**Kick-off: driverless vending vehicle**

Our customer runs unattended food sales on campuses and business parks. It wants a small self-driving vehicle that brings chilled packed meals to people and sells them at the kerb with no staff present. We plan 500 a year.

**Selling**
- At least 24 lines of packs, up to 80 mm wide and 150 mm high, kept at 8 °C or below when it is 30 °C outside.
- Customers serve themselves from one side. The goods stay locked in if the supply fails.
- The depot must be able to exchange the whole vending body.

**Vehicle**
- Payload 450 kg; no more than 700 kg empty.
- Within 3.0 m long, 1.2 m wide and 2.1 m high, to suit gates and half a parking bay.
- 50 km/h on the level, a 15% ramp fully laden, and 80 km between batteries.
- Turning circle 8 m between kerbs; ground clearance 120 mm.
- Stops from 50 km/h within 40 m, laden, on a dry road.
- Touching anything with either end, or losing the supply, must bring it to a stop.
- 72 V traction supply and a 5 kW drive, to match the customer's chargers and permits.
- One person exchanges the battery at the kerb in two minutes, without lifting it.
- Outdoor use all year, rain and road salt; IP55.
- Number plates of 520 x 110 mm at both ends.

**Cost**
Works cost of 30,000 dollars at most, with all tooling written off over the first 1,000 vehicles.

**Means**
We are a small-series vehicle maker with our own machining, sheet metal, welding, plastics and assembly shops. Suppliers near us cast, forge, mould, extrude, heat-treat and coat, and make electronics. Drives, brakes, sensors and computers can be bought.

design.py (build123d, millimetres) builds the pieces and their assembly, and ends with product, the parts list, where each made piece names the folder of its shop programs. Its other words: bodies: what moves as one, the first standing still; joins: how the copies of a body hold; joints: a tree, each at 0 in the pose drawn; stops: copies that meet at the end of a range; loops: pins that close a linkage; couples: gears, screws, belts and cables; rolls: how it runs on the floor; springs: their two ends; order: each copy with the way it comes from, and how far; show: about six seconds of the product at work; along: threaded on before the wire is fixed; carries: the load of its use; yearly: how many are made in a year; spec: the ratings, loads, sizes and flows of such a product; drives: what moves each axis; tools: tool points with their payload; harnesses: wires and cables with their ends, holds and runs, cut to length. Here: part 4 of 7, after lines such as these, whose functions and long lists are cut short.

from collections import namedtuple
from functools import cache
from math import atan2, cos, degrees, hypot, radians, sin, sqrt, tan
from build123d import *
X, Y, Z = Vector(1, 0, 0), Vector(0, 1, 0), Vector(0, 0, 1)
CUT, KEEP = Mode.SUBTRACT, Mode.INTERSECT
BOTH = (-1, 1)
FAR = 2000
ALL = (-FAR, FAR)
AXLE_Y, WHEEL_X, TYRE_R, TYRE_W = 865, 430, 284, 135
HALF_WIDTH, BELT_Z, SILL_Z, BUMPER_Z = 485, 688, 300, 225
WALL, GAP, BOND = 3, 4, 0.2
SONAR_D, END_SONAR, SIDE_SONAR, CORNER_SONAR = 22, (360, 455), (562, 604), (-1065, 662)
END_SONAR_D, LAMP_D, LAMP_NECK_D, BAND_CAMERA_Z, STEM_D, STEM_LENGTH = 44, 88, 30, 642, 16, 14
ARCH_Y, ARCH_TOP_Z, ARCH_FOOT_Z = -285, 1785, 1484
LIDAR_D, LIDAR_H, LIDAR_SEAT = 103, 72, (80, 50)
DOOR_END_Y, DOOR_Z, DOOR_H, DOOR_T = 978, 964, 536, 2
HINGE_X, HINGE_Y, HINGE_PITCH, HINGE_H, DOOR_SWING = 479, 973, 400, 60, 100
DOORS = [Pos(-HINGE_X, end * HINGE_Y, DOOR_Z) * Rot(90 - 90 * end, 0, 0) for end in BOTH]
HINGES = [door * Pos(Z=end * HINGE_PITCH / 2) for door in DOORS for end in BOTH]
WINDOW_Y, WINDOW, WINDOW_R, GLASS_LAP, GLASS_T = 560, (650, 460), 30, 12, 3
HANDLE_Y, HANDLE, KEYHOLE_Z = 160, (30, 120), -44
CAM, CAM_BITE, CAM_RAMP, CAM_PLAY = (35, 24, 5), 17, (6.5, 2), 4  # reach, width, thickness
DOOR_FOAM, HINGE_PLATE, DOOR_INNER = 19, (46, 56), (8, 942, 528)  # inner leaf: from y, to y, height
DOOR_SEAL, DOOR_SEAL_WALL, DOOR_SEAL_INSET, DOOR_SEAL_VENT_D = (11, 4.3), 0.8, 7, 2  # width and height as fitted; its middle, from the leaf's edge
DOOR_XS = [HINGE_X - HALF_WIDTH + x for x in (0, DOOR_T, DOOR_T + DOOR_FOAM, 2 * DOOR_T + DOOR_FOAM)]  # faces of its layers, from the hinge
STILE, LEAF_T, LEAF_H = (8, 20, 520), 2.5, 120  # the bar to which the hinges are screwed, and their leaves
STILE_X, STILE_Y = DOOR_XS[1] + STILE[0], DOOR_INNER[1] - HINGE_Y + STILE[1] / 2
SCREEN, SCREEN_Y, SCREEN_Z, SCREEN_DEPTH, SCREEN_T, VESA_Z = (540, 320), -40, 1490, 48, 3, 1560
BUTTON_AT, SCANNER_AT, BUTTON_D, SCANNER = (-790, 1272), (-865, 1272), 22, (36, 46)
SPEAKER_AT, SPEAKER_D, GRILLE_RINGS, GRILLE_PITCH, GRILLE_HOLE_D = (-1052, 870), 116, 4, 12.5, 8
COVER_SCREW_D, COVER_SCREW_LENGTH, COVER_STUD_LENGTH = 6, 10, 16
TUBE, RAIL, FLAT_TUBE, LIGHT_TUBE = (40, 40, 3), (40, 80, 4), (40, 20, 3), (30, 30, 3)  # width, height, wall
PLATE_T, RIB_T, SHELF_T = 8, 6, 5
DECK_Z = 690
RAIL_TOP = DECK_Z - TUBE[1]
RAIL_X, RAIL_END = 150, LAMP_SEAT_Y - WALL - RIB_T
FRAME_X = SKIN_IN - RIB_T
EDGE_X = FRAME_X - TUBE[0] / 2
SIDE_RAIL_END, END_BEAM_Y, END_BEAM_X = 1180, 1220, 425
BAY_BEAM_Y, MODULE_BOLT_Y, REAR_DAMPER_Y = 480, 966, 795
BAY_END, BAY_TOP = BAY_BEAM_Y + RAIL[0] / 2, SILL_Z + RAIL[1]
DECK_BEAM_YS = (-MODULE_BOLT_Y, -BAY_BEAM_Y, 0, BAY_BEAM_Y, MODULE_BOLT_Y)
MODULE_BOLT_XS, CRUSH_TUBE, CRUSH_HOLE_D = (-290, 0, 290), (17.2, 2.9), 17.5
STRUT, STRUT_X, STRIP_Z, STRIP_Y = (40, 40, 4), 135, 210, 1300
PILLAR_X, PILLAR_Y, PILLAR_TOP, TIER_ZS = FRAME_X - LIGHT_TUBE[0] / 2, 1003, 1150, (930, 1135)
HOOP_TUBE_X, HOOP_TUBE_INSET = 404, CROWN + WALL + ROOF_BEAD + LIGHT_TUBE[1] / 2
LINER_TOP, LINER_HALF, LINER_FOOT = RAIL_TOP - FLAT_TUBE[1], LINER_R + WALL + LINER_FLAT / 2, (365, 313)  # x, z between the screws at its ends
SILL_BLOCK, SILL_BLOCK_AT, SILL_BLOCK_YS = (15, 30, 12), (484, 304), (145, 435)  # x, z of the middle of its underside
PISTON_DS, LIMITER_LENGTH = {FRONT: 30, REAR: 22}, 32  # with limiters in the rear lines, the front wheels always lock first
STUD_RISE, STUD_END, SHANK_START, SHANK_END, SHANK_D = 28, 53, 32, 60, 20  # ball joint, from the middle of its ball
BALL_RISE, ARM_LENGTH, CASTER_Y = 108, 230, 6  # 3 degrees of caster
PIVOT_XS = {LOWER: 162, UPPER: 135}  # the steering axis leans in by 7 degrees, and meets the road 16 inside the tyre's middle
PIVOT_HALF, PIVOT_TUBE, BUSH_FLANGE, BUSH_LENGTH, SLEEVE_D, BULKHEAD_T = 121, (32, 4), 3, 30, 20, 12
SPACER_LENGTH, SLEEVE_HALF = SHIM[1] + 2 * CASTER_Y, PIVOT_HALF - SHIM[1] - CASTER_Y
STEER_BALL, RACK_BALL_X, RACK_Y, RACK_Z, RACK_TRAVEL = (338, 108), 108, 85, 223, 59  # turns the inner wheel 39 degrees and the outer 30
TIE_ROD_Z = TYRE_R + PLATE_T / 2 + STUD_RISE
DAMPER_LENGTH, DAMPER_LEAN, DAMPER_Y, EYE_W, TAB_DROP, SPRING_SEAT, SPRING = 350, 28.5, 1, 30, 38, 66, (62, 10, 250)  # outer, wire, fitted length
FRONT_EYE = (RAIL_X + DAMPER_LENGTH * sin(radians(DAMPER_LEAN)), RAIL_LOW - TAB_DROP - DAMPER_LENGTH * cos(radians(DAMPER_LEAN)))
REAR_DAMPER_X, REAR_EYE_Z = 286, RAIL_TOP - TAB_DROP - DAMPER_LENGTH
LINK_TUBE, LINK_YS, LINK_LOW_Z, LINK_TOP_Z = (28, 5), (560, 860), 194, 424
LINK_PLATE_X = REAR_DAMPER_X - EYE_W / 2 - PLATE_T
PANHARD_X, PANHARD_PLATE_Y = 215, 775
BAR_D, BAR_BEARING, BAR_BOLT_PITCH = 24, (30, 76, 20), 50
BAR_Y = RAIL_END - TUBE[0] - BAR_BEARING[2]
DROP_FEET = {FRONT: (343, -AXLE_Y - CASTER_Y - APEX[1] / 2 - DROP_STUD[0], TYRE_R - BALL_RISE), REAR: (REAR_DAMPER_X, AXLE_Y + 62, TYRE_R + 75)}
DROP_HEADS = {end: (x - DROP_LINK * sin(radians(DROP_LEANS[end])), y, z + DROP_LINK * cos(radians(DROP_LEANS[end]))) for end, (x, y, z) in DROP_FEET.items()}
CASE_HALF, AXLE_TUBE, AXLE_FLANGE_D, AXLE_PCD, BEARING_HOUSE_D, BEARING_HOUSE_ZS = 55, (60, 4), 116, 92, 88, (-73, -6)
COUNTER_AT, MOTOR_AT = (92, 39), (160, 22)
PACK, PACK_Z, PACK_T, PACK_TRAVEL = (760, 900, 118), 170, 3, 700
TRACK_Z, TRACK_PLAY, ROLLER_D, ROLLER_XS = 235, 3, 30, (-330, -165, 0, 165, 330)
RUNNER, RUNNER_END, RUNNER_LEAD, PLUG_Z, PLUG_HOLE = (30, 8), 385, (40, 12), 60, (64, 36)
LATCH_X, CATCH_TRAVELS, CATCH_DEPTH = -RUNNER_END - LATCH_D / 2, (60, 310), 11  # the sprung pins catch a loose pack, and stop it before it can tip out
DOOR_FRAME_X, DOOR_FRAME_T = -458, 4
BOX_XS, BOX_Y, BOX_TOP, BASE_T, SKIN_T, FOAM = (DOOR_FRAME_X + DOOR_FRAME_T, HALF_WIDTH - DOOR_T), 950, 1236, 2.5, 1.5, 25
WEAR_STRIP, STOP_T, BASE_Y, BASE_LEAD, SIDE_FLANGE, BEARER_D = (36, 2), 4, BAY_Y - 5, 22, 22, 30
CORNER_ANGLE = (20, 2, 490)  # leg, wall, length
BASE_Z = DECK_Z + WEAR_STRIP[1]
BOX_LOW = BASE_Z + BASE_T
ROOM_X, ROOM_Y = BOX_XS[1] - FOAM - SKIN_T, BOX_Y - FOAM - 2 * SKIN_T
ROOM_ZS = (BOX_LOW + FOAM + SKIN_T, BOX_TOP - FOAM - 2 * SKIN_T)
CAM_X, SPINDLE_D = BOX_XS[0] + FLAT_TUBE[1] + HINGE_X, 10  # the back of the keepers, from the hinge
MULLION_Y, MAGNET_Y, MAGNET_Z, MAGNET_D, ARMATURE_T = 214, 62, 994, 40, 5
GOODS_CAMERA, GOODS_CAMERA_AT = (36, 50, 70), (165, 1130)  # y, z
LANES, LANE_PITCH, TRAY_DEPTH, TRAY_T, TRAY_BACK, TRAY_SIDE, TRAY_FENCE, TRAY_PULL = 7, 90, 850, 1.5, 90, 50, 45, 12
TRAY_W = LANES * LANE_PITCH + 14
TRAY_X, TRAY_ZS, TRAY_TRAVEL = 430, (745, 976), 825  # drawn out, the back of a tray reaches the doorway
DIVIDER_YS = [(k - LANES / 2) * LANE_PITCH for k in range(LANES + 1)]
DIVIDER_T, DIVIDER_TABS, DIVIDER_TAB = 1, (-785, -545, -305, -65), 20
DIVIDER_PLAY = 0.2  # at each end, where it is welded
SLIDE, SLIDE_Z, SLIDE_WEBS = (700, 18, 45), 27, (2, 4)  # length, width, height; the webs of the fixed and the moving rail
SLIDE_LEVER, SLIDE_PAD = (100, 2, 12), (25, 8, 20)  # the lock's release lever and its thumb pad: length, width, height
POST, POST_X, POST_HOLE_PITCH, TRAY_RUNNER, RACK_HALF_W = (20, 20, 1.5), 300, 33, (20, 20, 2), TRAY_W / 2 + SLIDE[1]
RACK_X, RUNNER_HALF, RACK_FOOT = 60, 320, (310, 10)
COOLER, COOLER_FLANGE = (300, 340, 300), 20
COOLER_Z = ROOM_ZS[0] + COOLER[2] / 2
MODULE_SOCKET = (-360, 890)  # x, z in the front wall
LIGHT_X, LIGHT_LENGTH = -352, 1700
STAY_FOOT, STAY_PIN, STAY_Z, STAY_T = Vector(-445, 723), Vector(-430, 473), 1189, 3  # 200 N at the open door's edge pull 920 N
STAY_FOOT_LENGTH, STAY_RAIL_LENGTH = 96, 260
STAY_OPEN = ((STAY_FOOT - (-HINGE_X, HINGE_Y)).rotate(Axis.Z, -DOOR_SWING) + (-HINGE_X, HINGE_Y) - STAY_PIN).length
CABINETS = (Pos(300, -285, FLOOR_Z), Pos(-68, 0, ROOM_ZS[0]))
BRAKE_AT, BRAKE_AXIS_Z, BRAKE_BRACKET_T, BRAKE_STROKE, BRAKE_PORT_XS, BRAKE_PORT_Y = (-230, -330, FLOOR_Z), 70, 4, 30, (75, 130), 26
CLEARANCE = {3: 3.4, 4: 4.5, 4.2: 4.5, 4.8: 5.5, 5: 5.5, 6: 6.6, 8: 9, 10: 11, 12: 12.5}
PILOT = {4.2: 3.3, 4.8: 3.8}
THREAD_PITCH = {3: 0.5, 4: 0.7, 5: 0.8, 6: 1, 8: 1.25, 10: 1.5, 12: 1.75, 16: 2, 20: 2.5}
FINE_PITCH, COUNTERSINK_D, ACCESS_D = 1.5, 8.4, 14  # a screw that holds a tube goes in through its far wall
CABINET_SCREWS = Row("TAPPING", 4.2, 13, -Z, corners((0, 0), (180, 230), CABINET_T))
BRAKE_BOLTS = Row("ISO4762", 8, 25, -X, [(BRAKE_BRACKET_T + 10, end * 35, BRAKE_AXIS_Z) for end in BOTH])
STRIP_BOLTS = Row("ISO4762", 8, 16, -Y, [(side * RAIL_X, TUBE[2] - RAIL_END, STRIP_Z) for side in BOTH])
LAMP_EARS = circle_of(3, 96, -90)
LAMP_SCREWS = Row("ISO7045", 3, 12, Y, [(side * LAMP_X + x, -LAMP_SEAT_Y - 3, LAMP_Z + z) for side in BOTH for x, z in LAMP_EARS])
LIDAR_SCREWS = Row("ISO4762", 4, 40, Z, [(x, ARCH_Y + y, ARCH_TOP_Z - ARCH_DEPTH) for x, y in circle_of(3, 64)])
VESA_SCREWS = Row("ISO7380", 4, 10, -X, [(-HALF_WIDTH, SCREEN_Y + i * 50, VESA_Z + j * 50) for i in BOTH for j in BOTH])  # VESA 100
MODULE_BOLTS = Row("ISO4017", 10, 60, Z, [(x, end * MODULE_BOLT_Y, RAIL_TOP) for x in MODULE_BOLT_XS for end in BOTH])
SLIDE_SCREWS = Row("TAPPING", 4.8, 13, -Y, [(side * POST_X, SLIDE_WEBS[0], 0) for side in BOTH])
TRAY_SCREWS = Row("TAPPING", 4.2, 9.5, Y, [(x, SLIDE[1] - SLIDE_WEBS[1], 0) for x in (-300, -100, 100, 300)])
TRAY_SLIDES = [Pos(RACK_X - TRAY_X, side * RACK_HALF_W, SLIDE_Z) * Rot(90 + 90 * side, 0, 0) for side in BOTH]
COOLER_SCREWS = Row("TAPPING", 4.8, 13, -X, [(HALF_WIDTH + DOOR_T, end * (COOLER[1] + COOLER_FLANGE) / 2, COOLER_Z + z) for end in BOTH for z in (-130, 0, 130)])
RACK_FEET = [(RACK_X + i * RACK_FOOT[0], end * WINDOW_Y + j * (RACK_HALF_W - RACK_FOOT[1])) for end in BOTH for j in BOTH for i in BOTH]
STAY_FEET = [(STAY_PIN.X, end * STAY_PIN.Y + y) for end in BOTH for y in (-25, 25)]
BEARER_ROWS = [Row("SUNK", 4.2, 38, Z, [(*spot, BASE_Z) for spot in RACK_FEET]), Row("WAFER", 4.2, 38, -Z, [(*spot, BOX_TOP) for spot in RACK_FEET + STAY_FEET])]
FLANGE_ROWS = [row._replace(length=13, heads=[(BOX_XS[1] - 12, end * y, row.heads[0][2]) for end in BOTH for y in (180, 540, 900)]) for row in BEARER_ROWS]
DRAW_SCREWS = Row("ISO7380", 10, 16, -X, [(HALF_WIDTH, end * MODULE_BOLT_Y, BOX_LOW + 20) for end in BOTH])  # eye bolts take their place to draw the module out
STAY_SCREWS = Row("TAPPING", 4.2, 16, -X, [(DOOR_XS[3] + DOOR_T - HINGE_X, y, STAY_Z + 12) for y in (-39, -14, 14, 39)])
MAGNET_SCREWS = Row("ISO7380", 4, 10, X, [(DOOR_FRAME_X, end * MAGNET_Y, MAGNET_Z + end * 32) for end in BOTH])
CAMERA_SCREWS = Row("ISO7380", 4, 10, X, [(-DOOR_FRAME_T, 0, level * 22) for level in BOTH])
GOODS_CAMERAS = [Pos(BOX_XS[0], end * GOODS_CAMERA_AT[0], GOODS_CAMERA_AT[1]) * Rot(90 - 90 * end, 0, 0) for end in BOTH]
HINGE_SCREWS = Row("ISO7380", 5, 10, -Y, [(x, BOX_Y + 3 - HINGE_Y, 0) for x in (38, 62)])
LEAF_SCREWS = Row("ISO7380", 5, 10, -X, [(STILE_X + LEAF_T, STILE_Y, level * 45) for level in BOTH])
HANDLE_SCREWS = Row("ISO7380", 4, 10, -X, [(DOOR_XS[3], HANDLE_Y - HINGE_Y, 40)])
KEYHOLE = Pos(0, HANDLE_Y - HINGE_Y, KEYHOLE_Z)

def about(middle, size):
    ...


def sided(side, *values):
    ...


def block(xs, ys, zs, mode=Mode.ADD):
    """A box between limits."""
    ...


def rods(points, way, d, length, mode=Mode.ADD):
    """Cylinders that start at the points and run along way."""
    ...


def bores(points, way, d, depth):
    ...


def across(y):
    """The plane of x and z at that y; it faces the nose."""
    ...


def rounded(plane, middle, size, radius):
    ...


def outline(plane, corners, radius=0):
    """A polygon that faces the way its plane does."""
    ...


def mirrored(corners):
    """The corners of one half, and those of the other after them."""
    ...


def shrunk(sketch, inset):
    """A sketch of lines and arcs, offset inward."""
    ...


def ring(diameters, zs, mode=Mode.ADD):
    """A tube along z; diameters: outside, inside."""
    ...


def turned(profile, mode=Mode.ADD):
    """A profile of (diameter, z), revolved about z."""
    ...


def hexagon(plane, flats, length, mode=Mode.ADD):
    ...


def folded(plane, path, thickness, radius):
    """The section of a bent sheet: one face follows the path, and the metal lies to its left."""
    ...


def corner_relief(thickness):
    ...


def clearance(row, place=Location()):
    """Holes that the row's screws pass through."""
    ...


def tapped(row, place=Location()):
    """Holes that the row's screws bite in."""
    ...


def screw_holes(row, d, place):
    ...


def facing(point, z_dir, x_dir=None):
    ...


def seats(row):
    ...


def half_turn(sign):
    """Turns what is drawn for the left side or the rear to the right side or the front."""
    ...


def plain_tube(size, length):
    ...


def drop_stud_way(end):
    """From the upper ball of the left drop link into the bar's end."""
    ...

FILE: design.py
def make_master_cylinder():
    with BuildPart() as cylinder:
        extrude(rounded(Plane.YZ.offset(BRAKE_BRACKET_T), (0, BRAKE_AXIS_Z), (92, 44), 20), 10)
        rods([(BRAKE_BRACKET_T, 0, BRAKE_AXIS_Z)], X, 36, 150)
        rods([(x, 0, BRAKE_AXIS_Z) for x in BRAKE_PORT_XS], Z, 18, 32)
        rods([(x, -BRAKE_PORT_Y, BRAKE_AXIS_Z) for x in BRAKE_PORT_XS], Y, 18, 2 * BRAKE_PORT_Y)
        extrude(rounded(Plane.XY.offset(BRAKE_AXIS_Z + 30), (82, 0), (146, 60), 14), 55)
        rods([(34, 0, BRAKE_AXIS_Z + 85)], Z, 44, 16)
        bores([(x, BRAKE_PORT_Y, BRAKE_AXIS_Z) for x in BRAKE_PORT_XS], -Y, 10, 10)
        bores([(0, 0, BRAKE_AXIS_Z)], X, 19.1, 110 + BRAKE_STROKE)
        clearance(BRAKE_BOLTS)
    return cylinder.part


def make_pressure_limiter():
    with BuildPart() as valve:
        hexagon(Plane.XY, 19, LIMITER_LENGTH)
        rods([(0, 0, 0)], -Z, 10, 8)
    return valve.part


def make_brake_piston():
    with BuildPart() as piston:
        rods([(20, 0, BRAKE_AXIS_Z)], X, 19, 90)
        bores([(0, 0, BRAKE_AXIS_Z)], X, 8, 36)
    return piston.part


# ======== Lamps, sensors and fittings; z points out of the panel
def lamp(face):
    with BuildPart() as unit:
        turned([(0, -14), (LAMP_NECK_D - 2, -14), (LAMP_NECK_D - 2, 0), (LAMP_D, 0), *face])
        rods([(x, y, 0) for x, y in LAMP_EARS], Z, 11, 3)
        bores([(x, y, 0) for x, y in LAMP_EARS], Z, CLEARANCE[LAMP_SCREWS.d], 3)
    return unit.part


def make_headlamp():
    return lamp([(LAMP_D, 18), (LAMP_D - 6, 22), (72, 22), (66, 14), (58, 14), (46, 19), (26, 22), (0, 23)])


def make_tail_lamp():
    return lamp([(LAMP_D, 18), (LAMP_D - 8, 22), (58, 22), (56, 20), (50, 20), (48, 22), (0, 23)])


def make_brake_lamp():
    with BuildPart() as unit:
        extrude(rounded(Plane.XY, (0, 0), (340, 24), 11), 9)
        fillet(unit.faces().sort_by(Axis.Z)[-1].edges(), 4)
        rods([(0, 0, 0)], -Z, STEM_D, STEM_LENGTH)
    return unit.part


def sensor_can(d, length):
    with BuildPart() as can:
        turned([(0, -length), (d - BOND, -length), (d - BOND, 1), (d - 3, 2.5), (15, 2.5), (15, 2), (0, 2)])
    return can.part


def make_side_sonar():
    return sensor_can(SONAR_D, STEM_LENGTH)


def make_end_sonar():
    return sensor_can(END_SONAR_D, STEM_LENGTH)


def make_band_camera():
    return sensor_can(SONAR_D, STEM_LENGTH)


def make_front_camera():
    with BuildPart() as camera:
        extrude(rounded(Plane.XY, (0, 4), (76, 58), 8), 26)
        bores([(0, 4, 26)], -Z, 30, 4)
        rods([(0, 0, 0)], -Z, STEM_D, STEM_LENGTH)
    return camera.part


def make_satellite_aerial():
    with BuildPart() as aerial:
        with BuildSketch(Plane.XZ):
            with BuildLine():
                Polyline((0, 26), (0, -STEM_LENGTH), (STEM_D / 2, -STEM_LENGTH), (STEM_D / 2, 0), (70, 0), (70, 5))
                TangentArc((0, 26), (70, 5), tangent=(1, 0))
            make_face()
        revolve(axis=Axis.Z)
    return aerial.part


def make_fin_aerial():
    with BuildPart() as aerial:
        loft([rounded(Plane.XY.offset(z), (0, y), size, size[0] * 0.45) for z, y, size in ((0, 0, (64, 170)), (16, 14, (40, 136)), (56, 52, (12, 44)))])
        rods([(0, 0, 0)], -Z, STEM_D, STEM_LENGTH)
    return aerial.part


def make_lidar():
    with BuildPart() as lidar:
        turned([(0, 0), (LIDAR_D, 0), (LIDAR_D, 18), (LIDAR_D - 5, 19), (LIDAR_D - 5, 55), (LIDAR_D, 56), (LIDAR_D, LIDAR_H - 4), (LIDAR_D - 10, LIDAR_H), (0, LIDAR_H)])
        tapped(LIDAR_SCREWS, Pos(0, -ARCH_Y, -ARCH_TOP_Z))
    return lidar.part


def make_contact_strip():
    root = STRIP_Y - 20
    with BuildPart() as strip:
        extrude(outline(Plane.XY.offset(STRIP_Z), mirrored([(440, -root), (478, 42 - root), (493, 29 - root), (448, -STRIP_Y)]), 4), 10, both=True)
        for x, y, z in STRIP_BOLTS.heads:
            block(about(x, TUBE[0]), (-root - 1, -RAIL_END), about(z, 16))
        tapped(STRIP_BOLTS)
    return strip.part


def make_display():
    rim, middle = Plane.YZ.offset(-HALF_WIDTH - SCREEN_DEPTH), (SCREEN_Y, SCREEN_Z)
    with BuildPart() as display:
        extrude(rounded(rim, middle, SCREEN, 5), -3)
        extrude(rounded(rim, middle, [s - 12 for s in SCREEN], 5), 12)
        extrude(rounded(rim, (SCREEN_Y, VESA_Z - 10), (300, 160), 8), SCREEN_DEPTH - SCREEN_T)
        tapped(VESA_SCREWS)
    return display.part


def make_call_button():
    with BuildPart() as button:
        turned([(0, -22), (BUTTON_D, -22), (BUTTON_D, 0), (34, 0), (30, 3), (20, 3), (20, 5), (0, 5)])
    return button.part


def make_code_scanner():
    with BuildPart() as scanner:
        extrude(rounded(Plane.XY, (0, 0), SCANNER, 6), 14)
        extrude(rounded(Plane.XY.offset(14), (0, 0), [s - 10 for s in SCANNER], 3), -2, mode=CUT)
        rods([(0, 0, 0)], -Z, BUTTON_D, 22)
    return scanner.part


def make_stop_button():
    with BuildPart() as button:
        turned([(0, -40), (BUTTON_D, -40), (BUTTON_D, 0), (30, 0), (30, 6), (20, 6), (20, 12), (40, 12), (40, 18), (30, 23), (0, 24)])
    return button.part


def make_speaker():
    """Its flange seals the whole grille."""
    with BuildPart() as speaker:
        turned([(0, -30), (40, -30), (40, -16), (62, -5), (SPEAKER_D, -5), (SPEAKER_D, 0), (SPEAKER_D - 7, 0), (SPEAKER_D - 9, -2), (58, -2), (20, -12), (0, -10)])
    return speaker.part


# ======== Cargo box: a welded case, into which the lined and insulated room is slid and screwed
def cooler_opening():
    return rounded(Plane.YZ.offset(ROOM_X - 10), (0, COOLER_Z), (COOLER[1] + 4, COOLER[2] + 10), 3)


def post_notch():
    block((-FAR, BOX_XS[0] + FLAT_TUBE[1] + 0.5), about(0, FLAT_TUBE[0] + 1), ALL, CUT)


def box_base_blank():
    half = [(BASE_Y - BASE_LEAD, BOX_XS[0]), (BASE_Y, BOX_XS[0] + BASE_LEAD), (BASE_Y, BOX_XS[1])]
    with BuildPart() as base:
        extrude(outline(Plane.XY.offset(BASE_Z), [(x, y) for y, x in mirrored(half)]), BASE_T)
        clearance(MODULE_BOLTS)
    return base.part


def make_box_base():
    """Its screws are countersunk, so that it slides."""
    with BuildPart() as base:
        add(box_base_blank())
        with Locations(*seats(BEARER_ROWS[0]), *seats(FLANGE_ROWS[0])):
            CounterSinkHole(CLEARANCE[BEARER_ROWS[0].d] / 2, COUNTERSINK_D / 2, counter_sink_angle=90)
    return base.part


def make_mullion_post():
    return plain_tube(FLAT_TUBE, BOX_TOP - SKIN_T - BOX_LOW)


def make_lock_keeper():
    """Stands out from the mullion post; a door's cam turns behind it."""
    return plain_tube(FLAT_TUBE, HANDLE_Y - CAM[0] + CAM_BITE - FLAT_TUBE[0] / 2)


def make_corner_angle():
    leg, wall, length = CORNER_ANGLE
    with BuildPart() as angle:
        extrude(outline(Plane.XY, [(0, 0), (leg, 0), (leg, wall), (wall, wall), (wall, leg), (0, leg)]), length)
    return angle.part


def make_bearer():
    """Carries a rack or a door stay through the foam."""
    with BuildPart() as bearer:
        ring((BEARER_D, CLEARANCE[BEARER_ROWS[0].d]), (0, FOAM))
    return bearer.part


def make_module_boss():
    with BuildPart() as boss:
        block(about(0, 40), about(0, 20), (0, 15))
        bores([(0, 0, 0)], Z, MODULE_BOLTS.d, FAR)
    return boss.part


def make_box_shell():
    with BuildPart() as shell:
        extrude(folded(Plane.YZ.offset(BOX_XS[0]), mirrored([(BOX_Y, BOX_LOW), (BOX_Y, BOX_TOP)]), SKIN_T, 2), BOX_XS[1] - BOX_XS[0], dir=X)
        bores([(MODULE_SOCKET[0], 0, MODULE_SOCKET[1])], -Y, BUTTON_D, FAR)
        for hinge in HINGES:
            clearance(HINGE_SCREWS, hinge)
        clearance(BEARER_ROWS[1])
        clearance(FLANGE_ROWS[1])
    return shell.part


def make_box_side():
    inner, top = HALF_WIDTH - SIDE_FLANGE, BOX_TOP - SKIN_T
    with BuildPart() as panel:
        extrude(folded(Plane.XZ, [(inner, BOX_LOW), (HALF_WIDTH, BOX_LOW), (HALF_WIDTH, top), (inner, top)], DOOR_T, 2.5), DOOR_END_Y, both=True)
        for end in BOTH:
            for z in (BOX_LOW, top):
                block(ALL, sided(end, BOX_Y - GAP, FAR), about(z, 10), CUT)
        extrude(cooler_opening(), FAR, mode=CUT)
        clearance(DRAW_SCREWS)
        for row in (*FLANGE_ROWS, COOLER_SCREWS):
            tapped(row)
    return panel.part


def make_box_liner():
    low = ROOM_ZS[0] - SKIN_T
    with BuildPart() as liner:
        extrude(folded(Plane.XZ, [(BOX_XS[0], low), (ROOM_X + SKIN_T, low), (ROOM_X + SKIN_T, ROOM_ZS[1])], SKIN_T, 2), ROOM_Y, both=True)
        extrude(cooler_opening(), FAR, mode=CUT)
        post_notch()
        tapped(CABINET_SCREWS, CABINETS[1])
        clearance(BEARER_ROWS[0])
    return liner.part


def make_ceiling_liner():
    with BuildPart() as liner:
        block((BOX_XS[0], ROOM_X + SKIN_T), about(0, 2 * ROOM_Y), (ROOM_ZS[1], ROOM_ZS[1] + SKIN_T))
        post_notch()
        clearance(BEARER_ROWS[1])
    return liner.part


def end_liner(socket):
    with BuildPart() as liner:
        block((BOX_XS[0], ROOM_X + SKIN_T), about(0, SKIN_T), (ROOM_ZS[0] - SKIN_T, ROOM_ZS[1] + SKIN_T))
        if socket:
            bores([(MODULE_SOCKET[0], -FOAM, MODULE_SOCKET[1])], Y, BUTTON_D, FAR)
    return liner.part


def make_front_liner():
    return end_liner(socket=True)


def make_rear_liner():
    return end_liner(socket=False)


def make_floor_foam():
    with BuildPart() as foam:
        block((BOX_XS[0], ROOM_X + SKIN_T), about(0, 2 * (ROOM_Y + SKIN_T)), (BOX_LOW, BOX_LOW + FOAM))
        screw_holes(CABINET_SCREWS._replace(length=2 * FOAM), FOAM, CABINETS[1])
        bores(RACK_FEET + STAY_FEET, Z, BEARER_D, FAR)
        post_notch()
    return foam.part


def make_end_foam():
    with BuildPart() as foam:
        block((BOX_XS[0], ROOM_X + SKIN_T), about(0, FOAM), (BOX_LOW, BOX_TOP - GAP))
        bores([(MODULE_SOCKET[0], -FOAM, MODULE_SOCKET[1])], Y, FOAM, FAR)
        for end in BOTH:
            block((-FAR, BOX_XS[0] + 52), ALL, about(DOOR_Z + end * HINGE_PITCH / 2, HINGE_H), CUT)
    return foam.part


def make_side_foam():
    with BuildPart() as foam:
        block((ROOM_X + SKIN_T, BOX_XS[1]), about(0, 2 * (BOX_Y - SKIN_T)), (BOX_LOW + 12, BOX_TOP - 14))
        extrude(cooler_opening(), FAR, mode=CUT)
        block(ALL, about(0, COOLER[1] + 2 * COOLER_FLANGE), about(COOLER_Z, COOLER[2] - 10), CUT)
    return foam.part


def make_door_frame():
    """The thermal break: it joins the cold lining to the case round the doorways."""
    reach, cam_way = ROOM_Y - 10, [size + 2 * CAM_PLAY for size in (CAM[1], CAM[0] + CAM[1] / 2)]
    with BuildPart() as frame:
        block((DOOR_FRAME_X, BOX_XS[0]), about(0, 2 * BOX_Y), (BASE_Z, BOX_TOP))
        for end, camera in zip(BOTH, GOODS_CAMERAS):
            extrude(rounded(Plane.YZ, (end * (reach + MULLION_Y) / 2, sum(ROOM_ZS) / 2), (reach - MULLION_Y, ROOM_ZS[1] - ROOM_ZS[0] - 3), 15), -FAR, mode=CUT)
            extrude(rounded(Plane.YZ, (end * HANDLE_Y, DOOR_Z + KEYHOLE_Z + (cam_way[1] - cam_way[0]) / 2), cam_way, 12), -FAR, mode=CUT)
            bores([(0, end * MAGNET_Y, MAGNET_Z)], -X, MAGNET_D + 1, FAR)
            clearance(CAMERA_SCREWS, camera)
        clearance(MAGNET_SCREWS)
    return frame.part


def make_goods_camera():
    """Looks along its doorway, and counts what a hand takes out."""
    depth, width, height = GOODS_CAMERA
    with BuildPart() as camera:
        extrude(rounded(Plane.YZ, (0, 0), (width, height), 6), depth)
        rods([(depth / 2, 0, 0)], Y, 24, width / 2 + 8)
        tapped(CAMERA_SCREWS)
    return camera.part


def make_module_socket():
    with BuildPart() as socket:
        turned([(0, -38), (BUTTON_D, -38), (BUTTON_D, 0), (34, 0), (34, 3), (24, 3), (24, 16), (0, 16)])
    return socket.part


def make_cooler():
    """It slides in through the far wall, and breathes through the grille in its flange."""
    back, middle = ROOM_X - COOLER[0], (0, COOLER_Z)
    with BuildPart() as cooler:
        extrude(rounded(Plane.YZ.offset(back), middle, COOLER[1:], 4), HALF_WIDTH - back)
        extrude(rounded(Plane.YZ.offset(HALF_WIDTH), middle, [s + 2 * COOLER_FLANGE for s in COOLER[1:]], 10), DOOR_T)
        with BuildSketch(Plane.YZ.offset(HALF_WIDTH - 4)):
            with Locations(middle), GridLocations(150, 18, 2, 14):
                SlotOverall(135, 8)
        extrude(amount=FAR, mode=CUT)
        bores([(back, end * 80, COOLER_Z + 60) for end in BOTH], X, 120, 8)
        clearance(COOLER_SCREWS)
    return cooler.part


def make_shelf_light():
    with BuildPart() as light:
        extrude(outline(Plane.XZ, mirrored([(12, 0), (12, -5), (6, -10)])), LIGHT_LENGTH / 2, both=True)
    return light.part


# ======== Doors, about the hinge at half height
def window_outline(x, grow=0):
    return rounded(Plane.YZ.offset(x), (WINDOW_Y - HINGE_Y, 0), [s + 2 * grow for s in WINDOW], WINDOW_R + grow)


def leaf_outline(x, shrink=0):
    near, far, height = DOOR_INNER
    return rounded(Plane.YZ.offset(x), ((near + far) / 2 - HINGE_Y, 0), (far - near - 2 * shrink, height - 2 * shrink), 24 - shrink)


def handle_outline(shrink):
    return rounded(Plane.YZ.offset(DOOR_XS[0]), (HANDLE_Y - HINGE_Y, 0), [s - 2 * shrink for s in HANDLE], 14 - shrink)


def make_door_skin():
    with BuildPart() as skin:
        block(DOOR_XS[:2], (GAP / 2 - HINGE_Y, DOOR_END_Y - HINGE_Y), about(0, DOOR_H))
        fillet(skin.edges().filter_by(Axis.X), 3)
        extrude(window_outline(DOOR_XS[0]), DOOR_T, mode=CUT)
        extrude(handle_outline(3), DOOR_T, mode=CUT)
    return skin.part


def make_hinge_stile():
    with BuildPart() as stile:
        block((DOOR_XS[1], STILE_X), about(STILE_Y, STILE[1]), about(0, STILE[2]))
        for level in BOTH:
            tapped(LEAF_SCREWS, Pos(Z=level * HINGE_PITCH / 2))
    return stile.part


def make_door_foam():
    with BuildPart() as foam:
        extrude(leaf_outline(DOOR_XS[1]), DOOR_FOAM)
        extrude(window_outline(DOOR_XS[1], GLASS_LAP + 1), DOOR_FOAM, mode=CUT)
        extrude(handle_outline(3), FAR, mode=CUT)
        block(ALL, about(STAY_FOOT.Y - HINGE_Y, STAY_RAIL_LENGTH + 1), (0, FAR), CUT)
    return foam.part


def make_door_liner():
    with BuildPart() as liner:
        extrude(leaf_outline(DOOR_XS[2]), DOOR_T)
        extrude(window_outline(DOOR_XS[2]), DOOR_T, mode=CUT)
        bores([KEYHOLE.position], X, STEM_D + 0.5, FAR)
        clearance(HANDLE_SCREWS)
        clearance(STAY_SCREWS, DOORS[1].inverse() * Pos(0, STAY_FOOT.Y))
    return liner.part


def make_door_seal():
    """A hollow bulb, 6 high when free and vented at its foot, as the shut door flattens it."""
    path = leaf_outline(DOOR_XS[3] + DOOR_SEAL[1] / 2, DOOR_SEAL_INSET).wire()
    foot = path.edges().sort_by(Axis.Z)[0] @ 0.5
    with BuildPart() as seal:
        with BuildSketch(Plane(path @ 0, x_dir=X, z_dir=path % 0)):
            SlotOverall(*DOOR_SEAL, rotation=90)
            offset(amount=-DOOR_SEAL_WALL, mode=CUT)
        sweep(path=path)
        bores([foot], -Z, DOOR_SEAL_VENT_D, DOOR_SEAL[0])
    return seal.part


def make_window():
    """The outer pane laps behind the skin, and the inner one lies flush with the liner; panes and gap are one body"""
    with BuildPart() as glass:
        extrude(window_outline(DOOR_XS[1], GLASS_LAP), GLASS_T)
        extrude(window_outline(DOOR_XS[1], -0.5), DOOR_FOAM + DOOR_T)
    return glass.part


def make_door_handle():
    with BuildPart() as handle:
        extrude(handle_outline(0), -9)
        fillet(handle.faces().sort_by(Axis.X)[0].edges(), 3)
        extrude(handle_outline(3.3), DOOR_T + DOOR_FOAM)
        extrude(rounded(Plane.YZ.offset(DOOR_XS[0]), (HANDLE_Y - HINGE_Y, 0), (16, 60), 7), 12, both=True, mode=CUT)
        bores([KEYHOLE.position + X * (DOOR_XS[0] - 9)], X, 15, 1)
        block((-FAR, DOOR_XS[0] - 2), about(HANDLE_Y - HINGE_Y, 1.5), about(KEYHOLE_Z, 8), CUT)
        rods([KEYHOLE.position], X, STEM_D, CAM_X - 0.1)
        bores([KEYHOLE.position + X * DOOR_XS[2]], X, SPINDLE_D + 0.1, FAR)
        tapped(HANDLE_SCREWS)
    return handle.part


def make_door_cam():
    """Staff turn it with a key, to lock the door out of selling hours; its ramp draws the door on to its seal"""
    reach, width, thickness = CAM
    with BuildPart() as cam:
        with BuildSketch(Plane.YZ.offset(CAM_X)):
            SlotCenterPoint(((width / 2 - reach) / 2, 0), (0, 0), width)
        extrude(amount=thickness)
        for level in BOTH:
            ramp = [(CAM_X, level * (width / 2 - CAM_RAMP[0])), (CAM_X, level * width / 2), (CAM_X + CAM_RAMP[1], level * width / 2)]
            extrude(outline(Plane.XZ, ramp), reach, both=True, mode=CUT)
        rods([(CAM_X, 0, 0)], -X, SPINDLE_D, CAM_X - DOOR_XS[2] - 0.1)
    return cam.part


def make_door_armature():
    with BuildPart() as plate:
        rods([(DOOR_XS[3], MAGNET_Y - HINGE_Y, 0)], X, MAGNET_D, ARMATURE_T)
    return plate.part

def make_door_magnets():
    with BuildPart() as lock:
        extrude(rounded(Plane.YZ.offset(BOX_XS[0]), (0, MAGNET_Z), (2 * MAGNET_Y + 60, 84), 8), 24)
        rods([(BOX_XS[0], end * MAGNET_Y, MAGNET_Z) for end in BOTH], -X, MAGNET_D, BOX_XS[0] + HINGE_X - DOOR_XS[3] - ARMATURE_T)
        block((-FAR, BOX_XS[0] + FLAT_TUBE[1]), about(0, FLAT_TUBE[0] + 1), ALL, CUT)  # it straddles the mullion post, which takes the pull
        tapped(MAGNET_SCREWS)
    return lock.part


def make_hinge_bracket():
    wall = BOX_Y - HINGE_Y
    with BuildPart() as leaf:
        extrude(outline(Plane.XY, [(0, -2), (24, wall), (72, wall), (72, wall + 3), (27, wall + 3), (2, 2)]), HINGE_H / 2, both=True)
        rods([(0, 0, -HINGE_H / 2)], Z, 7.8, HINGE_H)
        bores([(0, 0, -HINGE_H / 4 - 0.1)], Z, 8.4, HINGE_H / 2 + 0.2)
        rods([(0, 0, -HINGE_H / 2)], Z, 4.5, HINGE_H)
        clearance(HINGE_SCREWS)
    return leaf.part


def make_hinge_plate():
    """Backs the thin wall of the box."""
    middle = sum(x for x, y, z in HINGE_SCREWS.heads) / 2
    with BuildPart() as plate:
        extrude(rounded(across(BOX_Y - SKIN_T - HINGE_Y), (middle, 0), HINGE_PLATE, 4), RIB_T)
        tapped(HINGE_SCREWS)
    return plate.part


def make_hinge_leaf():
    """Cranked over the stile, to which it is screwed."""
    crank = STILE_Y + STILE[1] / 2 + 0.5
    with BuildPart() as leaf:
        extrude(folded(Plane.XY, [(DOOR_XS[1], 0), (DOOR_XS[1], crank), (STILE_X, crank), (STILE_X, STILE_Y - STILE[1] / 2 + 1)], LEAF_T, 0.5), LEAF_H / 2, both=True)
        for level in BOTH:
            block(ALL, (-5, FAR), sided(level, HINGE_H / 4, FAR), CUT)
        rods([(0, 0, -HINGE_H / 4)], Z, 8, HINGE_H / 2)
        bores([(0, 0, -HINGE_H)], Z, 4.6, 2 * HINGE_H)
        clearance(LEAF_SCREWS)
    return leaf.part


# ======== Door stays
def stay_rail_section():
    skin, liner, low, top = DOOR_XS[1] - HINGE_X, DOOR_XS[2] - HINGE_X, DOOR_Z + WINDOW[1] / 2, DOOR_Z + DOOR_INNER[2] / 2
    return [(skin + GLASS_T, low), (liner, low), (liner, top), (skin, top), (skin, low + GLASS_LAP + 1), (skin + GLASS_T, low + GLASS_LAP + 1)]


def make_stay_rail():
    """Fills the door above the window, and leads the stay's pull into the outer skin."""
    with BuildPart() as rail:
        extrude(outline(Plane.XZ, stay_rail_section()), STAY_RAIL_LENGTH / 2, both=True)
        bores(STAY_SCREWS.heads, STAY_SCREWS.way, PILOT[STAY_SCREWS.d], FAR)
    return rail.part


def make_stay_foot():
    face, low = DOOR_XS[3] - HINGE_X, STAY_Z + STAY_T + 0.1
    with BuildPart() as foot:
        extrude(folded(Plane.XZ, [(face, low + 14), (face, low), (STAY_FOOT.X + 10, low)], DOOR_T, 0.5), STAY_FOOT_LENGTH / 2, both=True)
        rods([(STAY_FOOT.X, 0, low)], -Z, 8, STAY_T + 1)
        rods([(STAY_FOOT.X, 0, STAY_Z - 0.1)], -Z, 14, 2)
        clearance(STAY_SCREWS)
    return foot.part


def make_stay_arm():
    """The end of its slot stops the door, so that the hinges take no moment."""
    shut = (STAY_PIN - STAY_FOOT).length - 3
    with BuildPart() as arm:
        with BuildSketch(Plane.XY.offset(STAY_Z)):
            SlotCenterPoint((STAY_OPEN / 2, 0), (0, 0), 20)
            SlotCenterPoint(((shut + STAY_OPEN) / 2, 0), (shut, 0), 8.1, mode=CUT)
            Circle(4.05, mode=CUT)
        extrude(amount=STAY_T)
    return arm.part


def make_stay_pin():
    with BuildPart() as pin:
        turned([(0, STAY_Z - 2.1), (14, STAY_Z - 2.1), (14, STAY_Z - 0.1), (8, STAY_Z - 0.1), (8, STAY_Z + STAY_T + 0.1), (14, STAY_Z + STAY_T + 0.1), (14, ROOM_ZS[1]), (0, ROOM_ZS[1])])
        extrude(rounded(Plane.XY.offset(ROOM_ZS[1]), (0, 0), (30, 74), 6), -STAY_T)
        tapped(BEARER_ROWS[1], Pos(-STAY_PIN))
    return pin.part


# ======== Shelves; a tray is drawn about the foot of its back wall
def make_rack_post():
    """The slides can be set at any hole of its row."""
    with BuildPart() as post:
        section = rounded(Plane.XY, (0, 0), POST[:2], 2 * POST[2])
        extrude(section - shrunk(section, POST[2]), ROOM_ZS[1] - ROOM_ZS[0])
        bores([(0, 0, TRAY_ZS[0] + SLIDE_Z - ROOM_ZS[0] + k * POST_HOLE_PITCH) for k in range(10)], Y, PILOT[SLIDE_SCREWS.d], FAR)
    return post.part


def make_tray_runner():
    """Ties two posts together, on the floor or under the ceiling."""
    width, height, wall = TRAY_RUNNER
    with BuildPart() as runner:
        extrude(outline(Plane.YZ, [(0, 0), (width, 0), (width, wall), (wall, wall), (wall, height), (0, height)]), RUNNER_HALF, both=True)
        bores([(side * RACK_FOOT[0], RACK_FOOT[1], 0) for side in BOTH], Z, PILOT[BEARER_ROWS[0].d], wall)
    return runner.part


def slide_core(play):
    """The section of a slide's moving rail."""
    half = [(7 - play, 20 + play), (12 + play, 20 + play), (12 + play, 14 + play), (SLIDE[1], 14 + play)]
    return outline(Plane.YZ.offset(-SLIDE[0] / 2), half + [(y, -z) for y, z in reversed(half)])


def make_slide_channel():
    """The slide's middle rails and its balls are left out"""
    length, width, height = SLIDE
    with BuildPart() as channel:
        block(about(0, length), (0, width - SLIDE_WEBS[1]), about(0, height))
        extrude(slide_core(0.1), length - WALL, mode=CUT)
        block((-FAR, length / 2 - WALL), (SLIDE_WEBS[0], FAR), about(0, 24), CUT)
        clearance(SLIDE_SCREWS)
    return channel.part


def make_slide_rail():
    """It locks when it is pushed home, until its lever is pressed; the pawl and the lever's pivot are left out"""
    length, width, height = SLIDE
    tip, back = -length / 2 - SLIDE_LEVER[0], width - SLIDE_WEBS[1] / 2
    with BuildPart() as rail:
        extrude(slide_core(0), length - WALL)
        for reach, thickness, depth in (SLIDE_LEVER, SLIDE_PAD):
            block((tip, tip + reach), (back - thickness, back), about(0, depth))
        block(about(0, length - 40), (0, width - SLIDE_WEBS[1]), about(0, 16), CUT)
        clearance(TRAY_SCREWS)
    return rail.part


def make_tray():
    """It is drawn out by the lip of its fence."""
    front, relief = TRAY_PULL - TRAY_DEPTH, corner_relief(TRAY_T)
    with BuildPart() as tray:
        extrude(folded(Plane.XZ, [(-TRAY_DEPTH, TRAY_FENCE), (front, TRAY_FENCE), (front, 0), (0, 0), (0, TRAY_BACK)], TRAY_T, 2), TRAY_W / 2 - relief, both=True)
        extrude(folded(Plane.YZ.offset(front / 2), mirrored([(-TRAY_W / 2, TRAY_SIDE), (-TRAY_W / 2, 0)]), TRAY_T, 2), -front / 2 - 10, both=True)
        with BuildSketch():
            with Locations(*((x, y) for x in DIVIDER_TABS for y in DIVIDER_YS)):
                Rectangle(DIVIDER_TAB + 0.4, DIVIDER_T + 0.4)
        extrude(amount=TRAY_T, mode=CUT)
        for slide in TRAY_SLIDES:
            tapped(TRAY_SCREWS, slide)
    return tray.part


def make_divider():
    """Welded at its tabs to the floor, and at its ends to fence and back wall, which so carry the floor."""
    nose, tail = TRAY_PULL - TRAY_DEPTH + TRAY_T + DIVIDER_PLAY, -TRAY_T - DIVIDER_PLAY
    with BuildPart() as divider:
        extrude(outline(Plane.XZ, [(nose, TRAY_T), (tail, TRAY_T), (tail, TRAY_BACK), (nose + TRAY_BACK - TRAY_FENCE, TRAY_BACK), (nose, TRAY_FENCE)], 4), DIVIDER_T / 2, both=True)
        for x in DIVIDER_TABS:
            block(about(x, DIVIDER_TAB), about(0, DIVIDER_T), (0, TRAY_T))
    return divider.part


# ======== Fasteners
FLATS = {6: 10, 8: 13, 10: 16, 12: 18, 16: 24, 20: 30, 22: 27, 40: 46}
FLANGE_HEADS = {12: (16, 11.5, 26.6, 1.8)}  # flats, height, flange and its edge
ROUND_HEADS = {"ISO4762": {4: (7, 4), 5: (8.5, 5), 6: (10, 6), 8: (13, 8)}, "ISO7380": {4: (7.6, 2.2), 5: (9.5, 2.75), 6: (10.5, 3.3), 10: (17.5, 5.5)}, "ISO7045": {3: (5.6, 2.4)}, "TAPPING": {4.2: (8, 3.5), 4.8: (9.1, 4)}, "WAFER": {4.2: (11, 2)}}


def screw(standard, d, length):
    with BuildPart() as part:
        turned([(0, -length), (d - 1.2, -length), (d, 0.6 - length), (d, 0), (0, 0)])
        if standard == "ISO4017":
            hexagon(Plane.XY, FLATS[d], 0.64 * d)
        elif standard == "DIN6921":
            flats, height, flange, edge = FLANGE_HEADS[d]
            hexagon(Plane.XY, flats, height)
            turned([(0, 0), (flange, 0), (flange, edge), (flats - 1, 2.4 * edge), (0, 2.4 * edge)])
        elif standard == "SUNK":
            turned([(0, 0), (COUNTERSINK_D, 0), (0, -COUNTERSINK_D / 2)])
            hexagon(Plane.XY, d * 0.6, -1.8, CUT)
        else:
            head, height = ROUND_HEADS[standard][d]
            crown = [(head, height * 0.9), (head * 0.9, height)] if standard == "ISO4762" else [(head, height * 0.2), (head * 0.8, height * 0.7), (head * 0.5, height)]
            turned([(0, 0), (head, 0), *crown, (0, height)])
            hexagon(Plane.XY.offset(height), d * 0.6, -height * 0.55, CUT)
    return part.part


def make_cover_screw():
    """ISO 7380-2"""
    with BuildPart() as part:
        add(screw("ISO7380", COVER_SCREW_D, COVER_SCREW_LENGTH))
        rods([(0, 0, 0)], Z, 13.6, 1.2)
    return part.part


def make_cover_stud():
    with BuildPart() as part:
        turned([(0, 0), (COVER_SCREW_D, 0), (COVER_SCREW_D, COVER_STUD_LENGTH - 0.6), (COVER_SCREW_D - 1.2, COVER_STUD_LENGTH), (0, COVER_STUD_LENGTH)])
    return part.part


def nut(d, height, collar=0):
    with BuildPart() as part:
        hexagon(Plane.XY, FLATS[d], height)
        if collar:
            rods([(0, 0, height)], Z, FLATS[d] * 0.9, collar)
        bores([(0, 0, 0)], Z, d, FAR)
    return part.part


# ======== Parts list: what each piece is, and where its copies stand
PIECES, PLACES, FASTENERS = {}, {}, {}
HERE = [Location()]
ALLOY, SHEET_ALLOY, S355 = "aluminium 6061-T6", "aluminium 5052-H32", "structural steel S355"
WHITE, BLACK, GLOSS, GREY = "#f1f0ec paint", "black paint", "#17181b plastic", "light grey paint"
WHITE_ASA = "#f1f0ec plastic"


def made(name, material, finish, places=HERE, **words):
    PLACES[name] = places
    PIECES[name] = {"folder": name.lower().replace(" ", "_"), "material": material, "finish": finish, **words}


def bought(name, what, finish, material, grams, places=HERE, takes=(), **words):
    """takes: (row of screws, its place, how deep the thread begins under the heads) for each set of tapped holes."""
    PLACES[name] = places
    holes = [thread(row.d, *(places[0].inverse() * place * Pos(Vector(head) + row.way * depth) for depth in (start, row.length + 3))) for row, place, start in takes for head in row.heads]
    PIECES[name] = {"bought": what, "finish": finish, "material": material, "grams": grams, **words, "threads": holes + words.get("threads", [])}


def standard(name, what, places, finish="zinc steel"):
    PLACES[name], PIECES[name] = places, {"bought": what, "finish": finish}


def bolts(name, kind, d, length, places, finish="zinc steel"):
    standard(name, f"{kind} {'M' * (kind != 'TAPPING')}{d}x{length}", places, finish)
    FASTENERS[name] = lambda: screw(kind, d, length)


def screws(name, row, places=HERE, finish="zinc steel"):
    # Screws in tapped holes are set with threadlocker, and those through pack, cabinets and roof with sealant
    bolts(name, *row[:3], [place * seat for place in places for seat in seats(row)], finish)


def flange_bolts(name, d, length, places):
    bought(name, f"hex flange bolt M{d} x {length}, class 10.9, DIN 6921", "zinc steel", "steel", 20 + 0.88 * length, places, threads=[thread(d, Pos(), Pos(Z=-length), male=True)])
    FASTENERS[name] = lambda: screw("DIN6921", d, length)


def box_screws(name, row):
    kind, d, length = row[:3]
    what = f"{'countersunk' if kind == 'SUNK' else 'wafer-head'} tapping screw {d} x {length}"
    bought(name, what, "stainless steel", "stainless steel", 1 + length / 10, seats(row), threads=[thread(d, Pos(), Pos(Z=-length), male=True, pitch=-1.4)])
    FASTENERS[name] = lambda: screw(kind, d, length)


def lock_nuts(name, d, places):
    standard(name, f"ISO7040 M{d}", places)
    FASTENERS[name] = lambda: nut(d, 0.9 * d, 0.3 * d)


def panel_nuts(name, d, places, pitch=1, height=4):
    bought(name, f"panel nut M{d} x {pitch}", "nickel", "brass", 1.5 * height, places, threads=[thread(d, Pos(), Pos(Z=height), pitch=pitch)])
    FASTENERS[name] = lambda: nut(d, height)


def thread(d, start, end, male=False, pitch=None):
    return {"male": male, "d": d, "pitch": pitch or THREAD_PITCH[d], "from": at(start), "to": at(end)}


def stem(d, length):
    return [thread(d, Pos(), Pos(Z=-length), male=True, pitch=1)]


def at(place, *point):
    """A point of a placed piece, in the vehicle's frame."""
    return [round(v, 3) for v in (place * Pos(*point)).position]


def way(place, direction):
    return [round(v, 5) for v in (place * Pos(direction)).position - place.position]


def within(places, *steps):
    return [place * step for place in places for step in steps]


def of(name, *numbers):
    """Copies of a piece: those numbered, or all."""
    return [f"{name}-{n}" for n in numbers or range(1, len(PLACES[name]) + 1)]


def each(*names):
    return [copy for name in names for copy in of(name)]


def share(k, count, *names):
    """The k-th of count equal shares of the pieces' copies, from 0."""
    return [copy for name in names for n, copy in enumerate(of(name)) if n * count // len(PLACES[name]) == k]


def place_of(copy):
    name, _, number = copy.rpartition("-")
    return PLACES[name][int(number) - 1]


def skin_place(point, outward, reach):
    return facing(Vector(point) + outward * reach, outward)


ENDS = [half_turn(-end) for end in BOTH]
FRONT_AXLE, REAR_AXLE = Pos(0, -AXLE_Y), Pos(0, AXLE_Y, TYRE_R)
HUBS = [Pos(side * WHEEL_X, end * AXLE_Y, TYRE_R) * Rot(0, side * 90, 0) for end in BOTH for side in BOTH]
FRONT_HUBS, REAR_HUBS = HUBS[:2], HUBS[2:]
ARMS = [FRONT_AXLE * Pos(side * x, level * CASTER_Y, TYRE_R + level * BALL_RISE) * half_turn(side) for level, x in PIVOT_XS.items() for side in BOTH]
PIVOTS = [Pos(arm.position) * facing((0, 0, 0), Y) for arm in ARMS]
PIVOT_BOLTS = [facing((arm.position.X, -AXLE_Y, arm.position.Z), Y) for arm in ARMS]
DAMPERS = [FRONT_AXLE * Pos(side * FRONT_EYE[0], DAMPER_Y, FRONT_EYE[1]) * Rot(0, -side * DAMPER_LEAN, 0) for side in BOTH]
DAMPERS += [Pos(side * REAR_DAMPER_X, REAR_DAMPER_Y, REAR_EYE_Z) * Rot(0, 0, -side * 90) for side in BOTH]
LOW_EYES, TOP_EYES = (within(DAMPERS, facing((0, 0, z), Y)) for z in (0, DAMPER_LENGTH))
RACK = FRONT_AXLE * Pos(0, RACK_Y, RACK_Z)
MOTOR = REAR_AXLE * facing((-CASE_HALF, *MOTOR_AT), -X, Z)
PACK_PLACE, BRAKE = Pos(Z=PACK_Z), Pos(BRAKE_AT)
LATCHES = [facing((LATCH_X, end * BAY_END, TRACK_Z + RUNNER[1] / 2), end * Y, X) for end in BOTH]
TRAYS = [Pos(TRAY_X, end * WINDOW_Y, z) for z in TRAY_ZS for end in BOTH]

# Links: the ball on the frame or rack, the ball on the axle or knuckle, and the way their studs point
TIE_RODS = [((side * RACK_BALL_X, RACK_Y - AXLE_Y, TIE_ROD_Z), (side * STEER_BALL[0], STEER_BALL[1] - AXLE_Y, TIE_ROD_Z), -Z) for side in BOTH]
TRAILING = [(*((side * (LINK_PLATE_X - STUD_RISE), y, LINK_LOW_Z) for y in LINK_YS), side * X) for side in BOTH]
TRAILING += [(*((PLATE_T / 2 + STUD_RISE, y, LINK_TOP_Z) for y in LINK_YS), -X)]
PANHARD = [(*((-side * PANHARD_X, PANHARD_PLATE_Y - STUD_RISE, TYRE_R) for side in BOTH), Y)]
LINKS = TIE_RODS + TRAILING + PANHARD
BALLS = [arm * facing((ARM_LENGTH, 0, 0), Z if arm.position.Z < TYRE_R else -Z, -X) for arm in ARMS]
BALLS += [facing(a, stud, Vector(b) - Vector(a)) for *ends, stud in LINKS for a, b in (ends, ends[::-1])]
RACK_BALLS, CASE_BALL = (5, 7), 14  # numbers of the balls whose studs sit in bought units
RIGHT_HAND_BALLS = [n for n in range(1, len(BALLS) + 1) if n not in RACK_BALLS]
SEATED_BALLS = [n for n in RIGHT_HAND_BALLS if n != CASE_BALL]
BARS = [Pos(0, end * BAR_Y, DROP_HEADS[end][2]) for end in BOTH]
BAR_SEATS = [bar * Pos(side * (RAIL_X + end * (TUBE[0] + BAR_BEARING[0]) / 2), 0) * half_turn(end) for end, bar in zip(BOTH, BARS) for side in BOTH]


def drop_balls(end, side):
    """The lower and the upper ball of a drop link."""
    foot, head, stud = (Vector(side * x, y, z) for x, y, z in (DROP_FEET[end], DROP_HEADS[end], drop_stud_way(end)))
    return [facing(foot, -end * Y, head - foot), facing(head, stud, -Z)]


def drop_halves(foot, head):
    run, stud = (foot.position - head.position).normalized(), Vector(way(head, Z))
    return [foot, facing(head.position, stud - run * stud.dot(run), run)]


def sockets(*balls):
    return [f"Left hand socket-{RACK_BALLS.index(n) + 1}" if n in RACK_BALLS else f"Ball socket-{RIGHT_HAND_BALLS.index(n) + 1}" for n in balls]


def stud_seats(*balls):
    return [f"Stud seat-{SEATED_BALLS.index(n) + 1}" for n in balls if n in SEATED_BALLS]


def sleeve_ends(way):
    """One end of each pivot's sleeve: with way 1, the end that lies nearer its bulkhead."""
    ends = [way * level for level in PIVOT_XS for side in BOTH]
    return [pivot * facing((0, 0, end * SLEEVE_HALF), end * Z) for pivot, end in zip(PIVOTS, ends)]


def link_places(links):
    return [facing(a, Vector(b) - Vector(a)) for a, b, stud in links]


def tab_places(eyes):
    places = [(eye.position, Vector(way(eye, Z))) for eye in eyes]
    return [facing(middle + axis * side * EYE_W / 2, axis * side, Z.cross(axis * side)) for middle, axis in places for side in BOTH]


# Frame
made("Main rail", ALLOY, BLACK, [facing((side * RAIL_X, -RAIL_END, RAIL_TOP - RAIL[1] / 2), Y, X) for side in BOTH])
made("Bay beam", ALLOY, BLACK, [facing((-FRAME_X, end * BAY_BEAM_Y, SILL_Z + RAIL[1] / 2), X, Y) for end in BOTH])
made("Sill", ALLOY, BLACK, [facing((x, RAIL[0] / 2 - BAY_BEAM_Y, SILL_Z + TUBE[1] / 2), Y, X) for x in (-EDGE_X, 20, EDGE_X)])
made("Inner post", ALLOY, BLACK, [Pos(side * RAIL_X, end * BAY_BEAM_Y, BAY_TOP) for end in BOTH for side in BOTH])
made("Outer post", ALLOY, BLACK, [Pos(side * EDGE_X, end * BAY_BEAM_Y, BAY_TOP) for end in BOTH for side in BOTH])
made("Side rail", ALLOY, BLACK, [half_turn(side) for side in BOTH])
made("Deck beam", ALLOY, BLACK, [Pos(0, y, DECK_Z - TUBE[1] / 2) for y in DECK_BEAM_YS])
made("Damper beam", ALLOY, BLACK, [Pos(0, REAR_DAMPER_Y, DECK_Z - TUBE[1] / 2)])
made("Crush tube", ALLOY, BLACK, [Pos(x, end * MODULE_BOLT_Y, RAIL_TOP) for end in BOTH for x in MODULE_BOLT_XS])
made("Module stop", ALLOY, BLACK, [Pos(Z=DECK_Z + STOP_T / 2) * Rot(90 - 90 * end, 0, 0) for end in BOTH])
made("Wear strip", "PET", "black plastic", [Pos(0, y) for y in (*DECK_BEAM_YS, REAR_DAMPER_Y)])
made("Nose beam", ALLOY, BLACK)
made("End beam", ALLOY, BLACK, [facing((-END_BEAM_X, END_BEAM_Y, DECK_Z - TUBE[1] / 2), X, Y)])
made("Front strut", ALLOY, BLACK, [facing((side * STRUT_X, -BAY_END, SILL_Z + RAIL[1] / 2), -Y, X) for side in BOTH])
made("Bulkhead", ALLOY, BLACK, [FRONT_AXLE * Pos(0, end * (PIVOT_HALF + BULKHEAD_T / 2)) for end in BOTH])
made("Strut gusset", ALLOY, BLACK, [Pos(side * STRUT_X, 0) for side in BOTH])
made("Link gusset", ALLOY, BLACK)
made("Damper tab", ALLOY, BLACK, tab_places(TOP_EYES))
made("Lower link bracket", ALLOY, BLACK, [Pos(side * (LINK_PLATE_X + PLATE_T / 2) - PLATE_T / 2, 0) for side in BOTH])
made("Upper link bracket", ALLOY, BLACK, [Pos(-PLATE_T / 2, 0)])
made("Panhard hanger", ALLOY, BLACK, [Pos(0, PANHARD_PLATE_Y + PLATE_T)])
made("Bumper hanger", ALLOY, BLACK, [Pos(side * RAIL_X, end * (RAIL_END - TUBE[0] / 2), STRIP_Z) * half_turn(end) for end in BOTH for side in BOTH])
made("Bar pad", ALLOY, BLACK, BAR_SEATS)
made("Bumper beam", ALLOY, BLACK, ENDS)
for part, way_out in (("Liner stay", 1), ("Liner pad", -1)):
    made(part, ALLOY, BLACK, [facing((side * LINER_FOOT[0], end * (AXLE_Y + way_out * LINER_HALF), LINER_FOOT[1]), -end * way_out * Y, side * X) for end in BOTH for side in BOTH])
SILL_SPOTS = [Pos(0, end * y) * half_turn(side) for side in BOTH for end in BOTH for y in SILL_BLOCK_YS]
made("Sill lug", ALLOY, BLACK, SILL_SPOTS)
made("Lamp carrier", ALLOY, BLACK, ENDS)
made("Front partition", ALLOY, BLACK)
made("Rear partition", ALLOY, BLACK)
made("Bay end plate", ALLOY, BLACK)
made("Equipment floor", ALLOY, BLACK)
made("Front bay wall", SHEET_ALLOY, BLACK)
made("Rear bay wall", SHEET_ALLOY, BLACK)
made("Pillar", ALLOY, BLACK, [Pos(side * PILLAR_X, end * PILLAR_Y, RAIL_TOP) for end in BOTH for side in BOTH])
made("Tier tube", ALLOY, BLACK, [facing((LIGHT_TUBE[0] / 2 - PILLAR_X, end * PILLAR_Y, z), X, Y) for end in BOTH for z in TIER_ZS])
made("Computer shelf", ALLOY, BLACK)
made("Router shelf", ALLOY, BLACK)
made("Hoop tube", "aluminium 6063-T6", BLACK, [Pos(side * HOOP_TUBE_X, 0) for side in BOTH])
